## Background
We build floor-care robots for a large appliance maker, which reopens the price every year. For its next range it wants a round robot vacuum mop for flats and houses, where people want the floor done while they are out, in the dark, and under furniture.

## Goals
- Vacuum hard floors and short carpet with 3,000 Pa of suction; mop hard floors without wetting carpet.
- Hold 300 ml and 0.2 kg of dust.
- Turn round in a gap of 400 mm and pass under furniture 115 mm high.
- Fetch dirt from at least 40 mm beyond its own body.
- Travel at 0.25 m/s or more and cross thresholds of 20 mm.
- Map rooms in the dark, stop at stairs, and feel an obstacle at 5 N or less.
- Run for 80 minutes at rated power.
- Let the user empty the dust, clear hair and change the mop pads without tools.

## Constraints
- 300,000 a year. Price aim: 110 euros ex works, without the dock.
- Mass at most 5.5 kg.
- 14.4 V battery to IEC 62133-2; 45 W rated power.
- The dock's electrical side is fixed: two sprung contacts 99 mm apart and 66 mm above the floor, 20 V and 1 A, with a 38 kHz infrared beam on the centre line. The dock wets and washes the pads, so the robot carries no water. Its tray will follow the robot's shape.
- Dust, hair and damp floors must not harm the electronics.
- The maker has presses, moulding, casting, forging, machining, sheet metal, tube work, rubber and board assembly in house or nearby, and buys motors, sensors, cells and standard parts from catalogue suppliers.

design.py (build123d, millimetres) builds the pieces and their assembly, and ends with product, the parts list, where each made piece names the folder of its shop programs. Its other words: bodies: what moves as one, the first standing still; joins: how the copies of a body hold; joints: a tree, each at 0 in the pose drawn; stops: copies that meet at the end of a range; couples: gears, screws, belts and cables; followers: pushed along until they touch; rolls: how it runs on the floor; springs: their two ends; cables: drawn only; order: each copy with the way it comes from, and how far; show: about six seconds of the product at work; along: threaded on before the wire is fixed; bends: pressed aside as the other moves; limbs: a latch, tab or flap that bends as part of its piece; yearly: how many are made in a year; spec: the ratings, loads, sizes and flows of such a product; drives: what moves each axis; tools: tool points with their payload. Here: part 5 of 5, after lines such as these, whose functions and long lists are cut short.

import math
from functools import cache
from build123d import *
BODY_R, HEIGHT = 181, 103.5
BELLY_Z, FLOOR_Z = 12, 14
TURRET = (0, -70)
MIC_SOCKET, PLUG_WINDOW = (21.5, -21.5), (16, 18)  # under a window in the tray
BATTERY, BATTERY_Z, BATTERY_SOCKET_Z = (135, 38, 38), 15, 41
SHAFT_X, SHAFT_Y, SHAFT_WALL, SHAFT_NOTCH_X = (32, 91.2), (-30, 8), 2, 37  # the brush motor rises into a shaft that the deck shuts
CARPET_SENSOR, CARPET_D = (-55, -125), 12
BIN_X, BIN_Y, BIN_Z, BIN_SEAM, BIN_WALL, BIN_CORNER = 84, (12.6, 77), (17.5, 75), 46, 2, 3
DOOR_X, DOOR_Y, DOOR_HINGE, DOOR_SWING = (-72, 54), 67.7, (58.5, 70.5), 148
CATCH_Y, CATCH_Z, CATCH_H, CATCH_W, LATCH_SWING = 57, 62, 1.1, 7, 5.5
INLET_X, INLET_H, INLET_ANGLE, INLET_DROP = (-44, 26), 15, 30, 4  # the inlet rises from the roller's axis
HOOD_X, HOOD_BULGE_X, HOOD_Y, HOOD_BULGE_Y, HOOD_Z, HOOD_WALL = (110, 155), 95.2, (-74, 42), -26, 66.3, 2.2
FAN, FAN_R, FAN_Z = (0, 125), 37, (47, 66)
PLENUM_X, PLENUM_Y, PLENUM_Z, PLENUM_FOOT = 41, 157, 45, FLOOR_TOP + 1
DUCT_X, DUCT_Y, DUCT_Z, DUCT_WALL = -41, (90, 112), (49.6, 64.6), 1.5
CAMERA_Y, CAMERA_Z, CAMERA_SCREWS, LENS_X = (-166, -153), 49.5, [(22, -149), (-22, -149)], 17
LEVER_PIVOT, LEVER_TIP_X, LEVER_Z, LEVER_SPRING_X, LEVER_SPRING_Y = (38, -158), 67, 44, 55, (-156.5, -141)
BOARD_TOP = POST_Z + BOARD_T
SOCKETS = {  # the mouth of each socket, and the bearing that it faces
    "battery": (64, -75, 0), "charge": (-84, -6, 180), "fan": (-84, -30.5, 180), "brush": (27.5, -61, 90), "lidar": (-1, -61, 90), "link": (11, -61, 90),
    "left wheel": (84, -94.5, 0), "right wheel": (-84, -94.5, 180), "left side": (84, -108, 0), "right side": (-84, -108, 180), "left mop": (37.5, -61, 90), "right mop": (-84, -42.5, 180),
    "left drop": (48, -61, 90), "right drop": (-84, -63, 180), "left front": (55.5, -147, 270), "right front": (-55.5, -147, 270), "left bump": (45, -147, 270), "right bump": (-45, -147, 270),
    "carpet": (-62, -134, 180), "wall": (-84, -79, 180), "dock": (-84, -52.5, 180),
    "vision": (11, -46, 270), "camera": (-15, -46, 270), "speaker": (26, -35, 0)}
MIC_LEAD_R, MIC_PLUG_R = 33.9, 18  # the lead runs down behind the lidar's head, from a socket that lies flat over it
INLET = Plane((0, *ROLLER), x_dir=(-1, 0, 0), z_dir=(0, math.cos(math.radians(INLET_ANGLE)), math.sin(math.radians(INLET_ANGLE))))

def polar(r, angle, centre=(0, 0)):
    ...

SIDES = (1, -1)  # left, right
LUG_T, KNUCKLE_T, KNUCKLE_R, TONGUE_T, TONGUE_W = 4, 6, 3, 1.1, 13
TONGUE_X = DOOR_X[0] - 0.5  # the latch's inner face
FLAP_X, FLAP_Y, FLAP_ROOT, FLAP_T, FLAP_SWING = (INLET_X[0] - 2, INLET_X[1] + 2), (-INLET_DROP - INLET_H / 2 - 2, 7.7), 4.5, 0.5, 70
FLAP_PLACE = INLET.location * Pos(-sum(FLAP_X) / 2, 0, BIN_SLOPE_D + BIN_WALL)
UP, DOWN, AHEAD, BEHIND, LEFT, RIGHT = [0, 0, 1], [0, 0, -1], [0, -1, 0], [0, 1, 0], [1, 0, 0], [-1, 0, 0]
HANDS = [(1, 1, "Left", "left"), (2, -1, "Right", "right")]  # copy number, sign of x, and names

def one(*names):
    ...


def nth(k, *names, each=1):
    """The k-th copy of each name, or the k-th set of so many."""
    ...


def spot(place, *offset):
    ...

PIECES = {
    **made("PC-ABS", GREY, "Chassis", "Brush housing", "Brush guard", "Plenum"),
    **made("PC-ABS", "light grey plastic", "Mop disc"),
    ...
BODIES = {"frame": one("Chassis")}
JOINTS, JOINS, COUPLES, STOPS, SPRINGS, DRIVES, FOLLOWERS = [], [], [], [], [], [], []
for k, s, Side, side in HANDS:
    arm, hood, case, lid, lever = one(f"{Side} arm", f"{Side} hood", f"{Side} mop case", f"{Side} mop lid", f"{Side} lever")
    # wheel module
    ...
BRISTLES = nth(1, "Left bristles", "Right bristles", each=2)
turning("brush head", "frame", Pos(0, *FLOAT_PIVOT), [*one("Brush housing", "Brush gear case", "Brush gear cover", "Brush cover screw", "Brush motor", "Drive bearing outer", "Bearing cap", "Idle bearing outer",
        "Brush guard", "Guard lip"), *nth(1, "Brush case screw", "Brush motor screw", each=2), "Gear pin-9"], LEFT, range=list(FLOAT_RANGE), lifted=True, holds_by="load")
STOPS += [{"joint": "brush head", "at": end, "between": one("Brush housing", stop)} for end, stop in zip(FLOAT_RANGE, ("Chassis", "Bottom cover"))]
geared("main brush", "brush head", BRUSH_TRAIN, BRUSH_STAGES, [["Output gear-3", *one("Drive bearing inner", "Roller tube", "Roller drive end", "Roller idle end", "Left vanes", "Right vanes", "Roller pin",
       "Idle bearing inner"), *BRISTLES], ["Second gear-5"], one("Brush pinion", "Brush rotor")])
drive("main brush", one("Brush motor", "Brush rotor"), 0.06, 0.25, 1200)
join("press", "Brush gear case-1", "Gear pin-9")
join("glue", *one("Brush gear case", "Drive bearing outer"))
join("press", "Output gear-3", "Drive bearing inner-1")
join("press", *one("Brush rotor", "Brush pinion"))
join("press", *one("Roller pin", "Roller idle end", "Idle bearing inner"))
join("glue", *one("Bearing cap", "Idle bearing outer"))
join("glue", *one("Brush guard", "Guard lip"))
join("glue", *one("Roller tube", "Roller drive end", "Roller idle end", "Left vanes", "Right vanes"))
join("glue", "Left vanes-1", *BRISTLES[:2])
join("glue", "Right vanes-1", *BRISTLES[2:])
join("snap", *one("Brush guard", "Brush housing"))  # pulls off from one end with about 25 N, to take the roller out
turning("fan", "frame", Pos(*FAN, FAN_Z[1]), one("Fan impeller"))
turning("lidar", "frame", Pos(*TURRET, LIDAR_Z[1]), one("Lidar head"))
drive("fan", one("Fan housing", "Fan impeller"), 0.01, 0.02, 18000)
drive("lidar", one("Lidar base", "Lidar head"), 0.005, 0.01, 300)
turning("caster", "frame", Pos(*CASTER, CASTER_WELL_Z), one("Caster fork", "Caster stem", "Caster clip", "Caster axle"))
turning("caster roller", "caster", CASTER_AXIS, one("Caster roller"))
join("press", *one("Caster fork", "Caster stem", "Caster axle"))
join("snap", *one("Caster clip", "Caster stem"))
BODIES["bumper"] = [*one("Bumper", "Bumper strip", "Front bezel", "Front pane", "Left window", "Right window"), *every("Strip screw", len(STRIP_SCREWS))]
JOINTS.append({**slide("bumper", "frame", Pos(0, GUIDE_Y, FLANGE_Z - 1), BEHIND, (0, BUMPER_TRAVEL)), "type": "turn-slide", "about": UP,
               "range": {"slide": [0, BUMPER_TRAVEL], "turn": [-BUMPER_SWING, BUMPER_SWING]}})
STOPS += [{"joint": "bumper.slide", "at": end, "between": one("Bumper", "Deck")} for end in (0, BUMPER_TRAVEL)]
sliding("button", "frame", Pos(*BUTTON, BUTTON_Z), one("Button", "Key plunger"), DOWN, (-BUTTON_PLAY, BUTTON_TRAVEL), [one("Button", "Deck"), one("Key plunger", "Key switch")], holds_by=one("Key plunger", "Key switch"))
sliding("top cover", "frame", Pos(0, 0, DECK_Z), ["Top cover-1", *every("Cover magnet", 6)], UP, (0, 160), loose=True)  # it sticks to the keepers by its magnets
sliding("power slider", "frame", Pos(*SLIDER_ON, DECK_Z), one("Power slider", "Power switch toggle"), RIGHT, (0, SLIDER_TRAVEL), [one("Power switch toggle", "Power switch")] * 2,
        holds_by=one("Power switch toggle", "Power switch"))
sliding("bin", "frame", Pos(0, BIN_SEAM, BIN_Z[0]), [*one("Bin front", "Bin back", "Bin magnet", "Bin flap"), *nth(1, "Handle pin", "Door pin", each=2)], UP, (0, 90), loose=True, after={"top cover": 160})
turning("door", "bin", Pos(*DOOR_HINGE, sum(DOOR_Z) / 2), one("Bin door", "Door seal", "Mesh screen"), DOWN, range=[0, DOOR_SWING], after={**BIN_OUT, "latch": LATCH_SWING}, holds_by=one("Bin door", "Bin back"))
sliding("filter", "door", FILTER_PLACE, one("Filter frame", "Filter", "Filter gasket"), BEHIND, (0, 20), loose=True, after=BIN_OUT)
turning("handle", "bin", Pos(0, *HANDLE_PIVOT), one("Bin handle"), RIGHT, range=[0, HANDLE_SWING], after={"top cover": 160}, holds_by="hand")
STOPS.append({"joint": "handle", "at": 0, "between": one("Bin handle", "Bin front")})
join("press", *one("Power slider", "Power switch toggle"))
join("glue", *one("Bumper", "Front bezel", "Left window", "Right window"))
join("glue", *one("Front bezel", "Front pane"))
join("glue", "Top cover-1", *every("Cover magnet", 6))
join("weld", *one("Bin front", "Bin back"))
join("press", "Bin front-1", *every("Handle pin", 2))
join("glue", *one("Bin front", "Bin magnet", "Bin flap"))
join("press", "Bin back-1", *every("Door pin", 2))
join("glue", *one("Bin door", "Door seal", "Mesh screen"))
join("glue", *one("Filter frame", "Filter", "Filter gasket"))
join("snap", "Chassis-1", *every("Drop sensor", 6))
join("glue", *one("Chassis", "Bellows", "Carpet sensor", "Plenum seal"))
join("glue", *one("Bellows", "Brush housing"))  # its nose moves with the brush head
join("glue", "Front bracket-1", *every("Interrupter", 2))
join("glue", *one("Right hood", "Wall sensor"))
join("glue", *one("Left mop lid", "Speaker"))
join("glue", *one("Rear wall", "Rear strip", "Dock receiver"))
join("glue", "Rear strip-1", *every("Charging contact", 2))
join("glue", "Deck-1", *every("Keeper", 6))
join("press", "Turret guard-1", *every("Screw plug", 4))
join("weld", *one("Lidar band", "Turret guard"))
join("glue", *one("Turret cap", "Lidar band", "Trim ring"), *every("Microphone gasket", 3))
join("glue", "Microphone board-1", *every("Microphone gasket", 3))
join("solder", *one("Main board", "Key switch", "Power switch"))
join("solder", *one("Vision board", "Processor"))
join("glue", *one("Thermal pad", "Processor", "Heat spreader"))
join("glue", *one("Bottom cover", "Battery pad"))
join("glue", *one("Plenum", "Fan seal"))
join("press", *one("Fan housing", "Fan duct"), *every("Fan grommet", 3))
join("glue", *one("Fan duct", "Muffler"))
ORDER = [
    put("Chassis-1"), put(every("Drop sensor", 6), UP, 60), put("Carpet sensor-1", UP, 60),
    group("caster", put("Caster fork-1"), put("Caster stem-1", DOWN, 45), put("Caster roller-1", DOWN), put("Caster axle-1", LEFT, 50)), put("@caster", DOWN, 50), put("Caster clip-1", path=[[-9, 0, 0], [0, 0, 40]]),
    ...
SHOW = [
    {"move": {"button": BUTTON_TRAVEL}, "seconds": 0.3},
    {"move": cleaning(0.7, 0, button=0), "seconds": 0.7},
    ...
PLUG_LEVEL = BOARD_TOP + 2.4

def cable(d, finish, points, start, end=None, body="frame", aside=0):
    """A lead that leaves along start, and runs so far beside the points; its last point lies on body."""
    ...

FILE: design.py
def lead(socket, d, finish, *points, s=1, **more):
    x, y, bearing = SOCKETS[socket]
    return cable(d, finish, [(x, y, PLUG_LEVEL), *[(s * p[0], p[1], p[2]) for p in points]], (*polar(1, bearing), 0), **more)


def pair(socket, d, *points, **more):
    """A red and a black core side by side."""
    return [lead(socket, d, finish, *points, aside=0.52 * d * side, **more) for finish, side in zip((POWER, SIGNAL), SIDES)]


def gap(z):
    """The way between the brush motor's shaft and the left hood."""
    x = (SHAFT_X[1] + SHAFT_WALL + HOOD_BULGE_X) / 2 + 0.2
    return [(x - 0.6, -37, z), (x, -31, z), (x, -26, z), (x + 0.6, -19, z)]


POWER, SIGNAL = "red rubber", "black rubber"
# The microphone lead has a loop in the tray, so that it is plugged in with the turret held aside.
MIC_LEAD = [*[(0, TURRET[1] + r, z) for r, z in ((MIC_PLUG_R, 97), (MIC_LEAD_R - 4, 97), (MIC_LEAD_R - 0.6, 93), (MIC_LEAD_R - 0.6, 86), (MIC_LEAD_R - 0.6, 77), (MIC_LEAD_R + 3, 71.8))],
            (-6, -27, 71.5), (-24, -26, 71.5), (-30, -20.5, 71.5), (-24, -15, 71.5), (4, -15.5, 71.5), (MIC_SOCKET[0] - 4.5, MIC_SOCKET[1] + 1, 71), (*MIC_SOCKET, BOARD_TOP + 7)]
BRUSH_LOOP = [(36.1, -27.7, 63.6), (33.8, -24.2, 54.5), (33.5, -18.8, 52.6)]  # slack in the motor's shaft, which the brush head takes up as it rises
WHEEL_LOOP = [(97, -97, 62), (110, -100, 62.5), (116.5, -97.5, 63), (119, -91, 64.5), (115.5, -84, 67.5)]  # slack ahead of each hood, which the arm takes up as it drops
CABLES = [
    *pair("battery", 1.8, (72, -75, 53), (72, -71.5, 42), (72, -71.5, 31), (72, -81, 23.5), (72, -94, 27), (72, -96, 37), (71.5, -87.4, BATTERY_SOCKET_Z), end=BEHIND),  # its loop lets the pack come out to be unplugged
    *pair("link", 1.4, (*SOCKETS["vision"][:2], PLUG_LEVEL), end=BEHIND),
    *pair("lidar", 1.1, (3, -53, 63), (18, -51, 63.8), (36, -47, 64.2), (43.5, -52, 66), (37, -58.5, 66.4), end=(-1, -0.3, 0)),
    *pair("brush", 1.3, (31, -50, 60.5), (SHAFT_NOTCH_X + 1, -39, 65.4), (SHAFT_NOTCH_X, -31, 65.7), *BRUSH_LOOP, (34.6, -10, 59), end=(0.1, 0.85, 0.5), body="brush head"),
    *pair("fan", 1.3, (-93, -22, 62), (-100, 5, 63), (-96, 55, 64), (-86, 84, 66.5), (-55, 103, 68.5), (-17.5, 120, 69), end=(1, 0.2, 0)),
    lead("wall", 1.4, SIGNAL, (-104, -82, 58), (-134, -77.5, 60), (-147.5, -74.6, 61.5), (-153.3, -72, 61.5), (-155.5, -66, 61), (-155.7, -59, 55), (-157.5, -51.3, 48), end=BEHIND),
    lead("carpet", 1.2, SIGNAL, (-66.5, -134, 56.5), (-65, -133, 46), (-58.5, -128.5, 33), (*CARPET_SENSOR, BELLY_Z + 11.2), end=DOWN),
    lead("dock", 1.3, SIGNAL, (-91.5, -45, 64.5), (-92.5, -24, 65.5), (-102, 5, 66), (-98, 56, 66.5), (-88, 90, 68), (-62, 132, 68), (-36, 152, 68), (-12, 163, 67), (-2, 170.6, 63.5)),
    lead("charge", 1.5, POWER, (-96, 4, 60), (-94, 52, 61), (-90, 84, 66), (-82, 118, 67), (-60, 148, 64), (-48, 163, 63.6)),
    lead("charge", 1.5, SIGNAL, (-94, 4, 62), (-92.5, 52, 63), (-87, 86, 69), (-60, 128, 68), (-30, 148, 68), (10, 153, 68), (38, 154, 67), (47.5, 163, 63.7)),
    *pair("speaker", 0.9, (34, -37, 61.5), (56, -38, 63.5), (84, -41, 63.5), *gap(63.5), (99, 0, 62), (96, 50, 60), (88, 78, 58), (80, 95.7, 57), end=BEHIND),
    lead("camera", 0.3, "#c8862c plastic", (-15, -51, 62), (-15, -58, 64.3), (-15, -66, 64.5), (-15, -130, 64.5), (-15, -142, 64.3), (-15, -152, 62.5), (-15, -157, CAMERA_Z + 9.1), end=DOWN),
    *[cable(1.2, finish, MIC_LEAD, BEHIND, DOWN, aside=0.65 * side) for finish, side in zip((POWER, SIGNAL), SIDES)],
]
CHANNELS = {  # from the main board to the gap between the brush well and a wheel hood
    "left mop": [(44, -51, 60), (84, -45, 58.5), *gap(58.5)], "right mop": [(91.5, -35, 59), (94, -18, 58.5)],
    "left drop": [(54, -53, 61), (85, -46, 61), *gap(61)], "right drop": [(90, -56, 59), (89.5, -38, 57.5), (91, -20, 57.5)]}
for k, s, Side, side in HANDS:
    back = [*CHANNELS[f"{side} drop"], (103, 10, 56), (105, 40, 54)]
    CABLES += [
        *pair(f"{side} wheel", 1.5, *WHEEL_LOOP, (105, -74, 69.3), (101, -60, 70.3), (100.6, -52.5, 61.5), s=s, end=(0, 0, -1), body=f"{side} arm"),
        lead(f"{side} wheel", 1.2, SIGNAL, (102, -96, 60), (110.5, -85, 65), (108.3, -73, 68.5), (112, -64, 69.5), (119, -59, 68), s=s),
        *pair(f"{side} side", 1, (93, -109, 62), (98.5, -116, 64.3), (95, -123, 65.3), (88, -124.5, 65.1), s=s),
        *pair(f"{side} mop", 1.2, *CHANNELS[f"{side} mop"], (100, 10, 52), (107, 46, 48), (121, 66, 46), (127.5, 79, 44), (123.3, 86.7, 42), s=s),
        lead(f"{side} drop", 1.3, SIGNAL, *back, (122, 54, 46), (136, 60, 35), (141, 64, 25.2), s=s, end=DOWN),
        lead(f"{side} drop", 1.3, SIGNAL, *back, (124, 50, 51), (149, 50, 45), (158.4, 38, 39), (158.4, 14, 35), (160.5, -4, 31), (161, -10, 25.2), s=s),
        lead(f"{side} front", 1.3, SIGNAL, (59, -154, 58.5), (65.5, -151.5, 50), (66.5, -146, 38), (61, -143.5, 29.5), (56, -143.4, 25.2), s=s),
        lead(f"{side} bump", 1.1, SIGNAL, (48, -153, 57), (62, -154, 53.5), (84, -143.5, 52), (96, -128, 52), (98.5, -110, 52), (101.3, -103.6, LEVER_Z + 2.7), s=s, end=DOWN),
    ]

product = {
    "name": "Round robot vacuum and mop",
    "yearly": 300000,
    "pieces": PIECES,
    "bodies": BODIES,
    "joins": JOINS,
    "joints": JOINTS,
    "stops": STOPS,
    "couples": COUPLES,
    "followers": FOLLOWERS,
    "springs": SPRINGS,
    "limbs": [{"name": "flap", "of": "Bin flap-1", "box": [[-BIN_X, FLAP_Y[0] - 1, -1], [BIN_X, FLAP_ROOT, 1]], "at": spot(FLAP_PLACE, 0, FLAP_ROOT, FLAP_T), "axis": LEFT,
               "range": [0, FLAP_SWING]},
              {"name": "latch", "of": "Bin door-1", "box": [[-BIN_X, BIN_SEAM, CATCH_Z - TONGUE_W], [TONGUE_X + 0.2, DOOR_Y - 0.5, CATCH_Z + TONGUE_W]],
               "at": [TONGUE_X - TONGUE_T / 2, DOOR_Y - 0.5, CATCH_Z], "axis": DOWN, "range": [0, LATCH_SWING]}],
    "bends": [one("Bellows", "Brush housing"), *[[tuft, row] for tuft in nth(2, "Side tuft", each=2) for row in BRISTLES[2:]]],
    "rolls": {"along": AHEAD, "wheels": [["left wheel", "Tyre-1"], ["right wheel", "Tyre-2"], ["caster roller", "Caster roller-1"]]},
    "drives": DRIVES,
    "tools": [{"on": "Bin front-1", "at": [0, BIN_SEAM, BIN_Z[0] + 20], "payload_kg": 0.2}],
    "cables": CABLES,
    "order": ORDER,
    "show": SHOW,
    "spec": {"size": [None, None, HEIGHT], "grams": 4800, "volts": 14.4, "watts": 45,
             "flows": [{"of": "air", "bar": 0.03, "in": spot(INLET.location, 0, -INLET_DROP, 26), "out": [0, BIN_SEAM + 10, BIN_Z[1] - 20], "open": {"flap": FLAP_SWING}, "bore": 12},  # up to the filter
                       {"of": "air", "bar": 0.03, "in": [FAN[0], FAN[1] - 20, PLENUM_Z - 12], "out": [-120, sum(DUCT_Y) / 2 + 4, sum(DUCT_Z) / 2 + 1], "bore": 8}]},  # from the filter to the vent
}
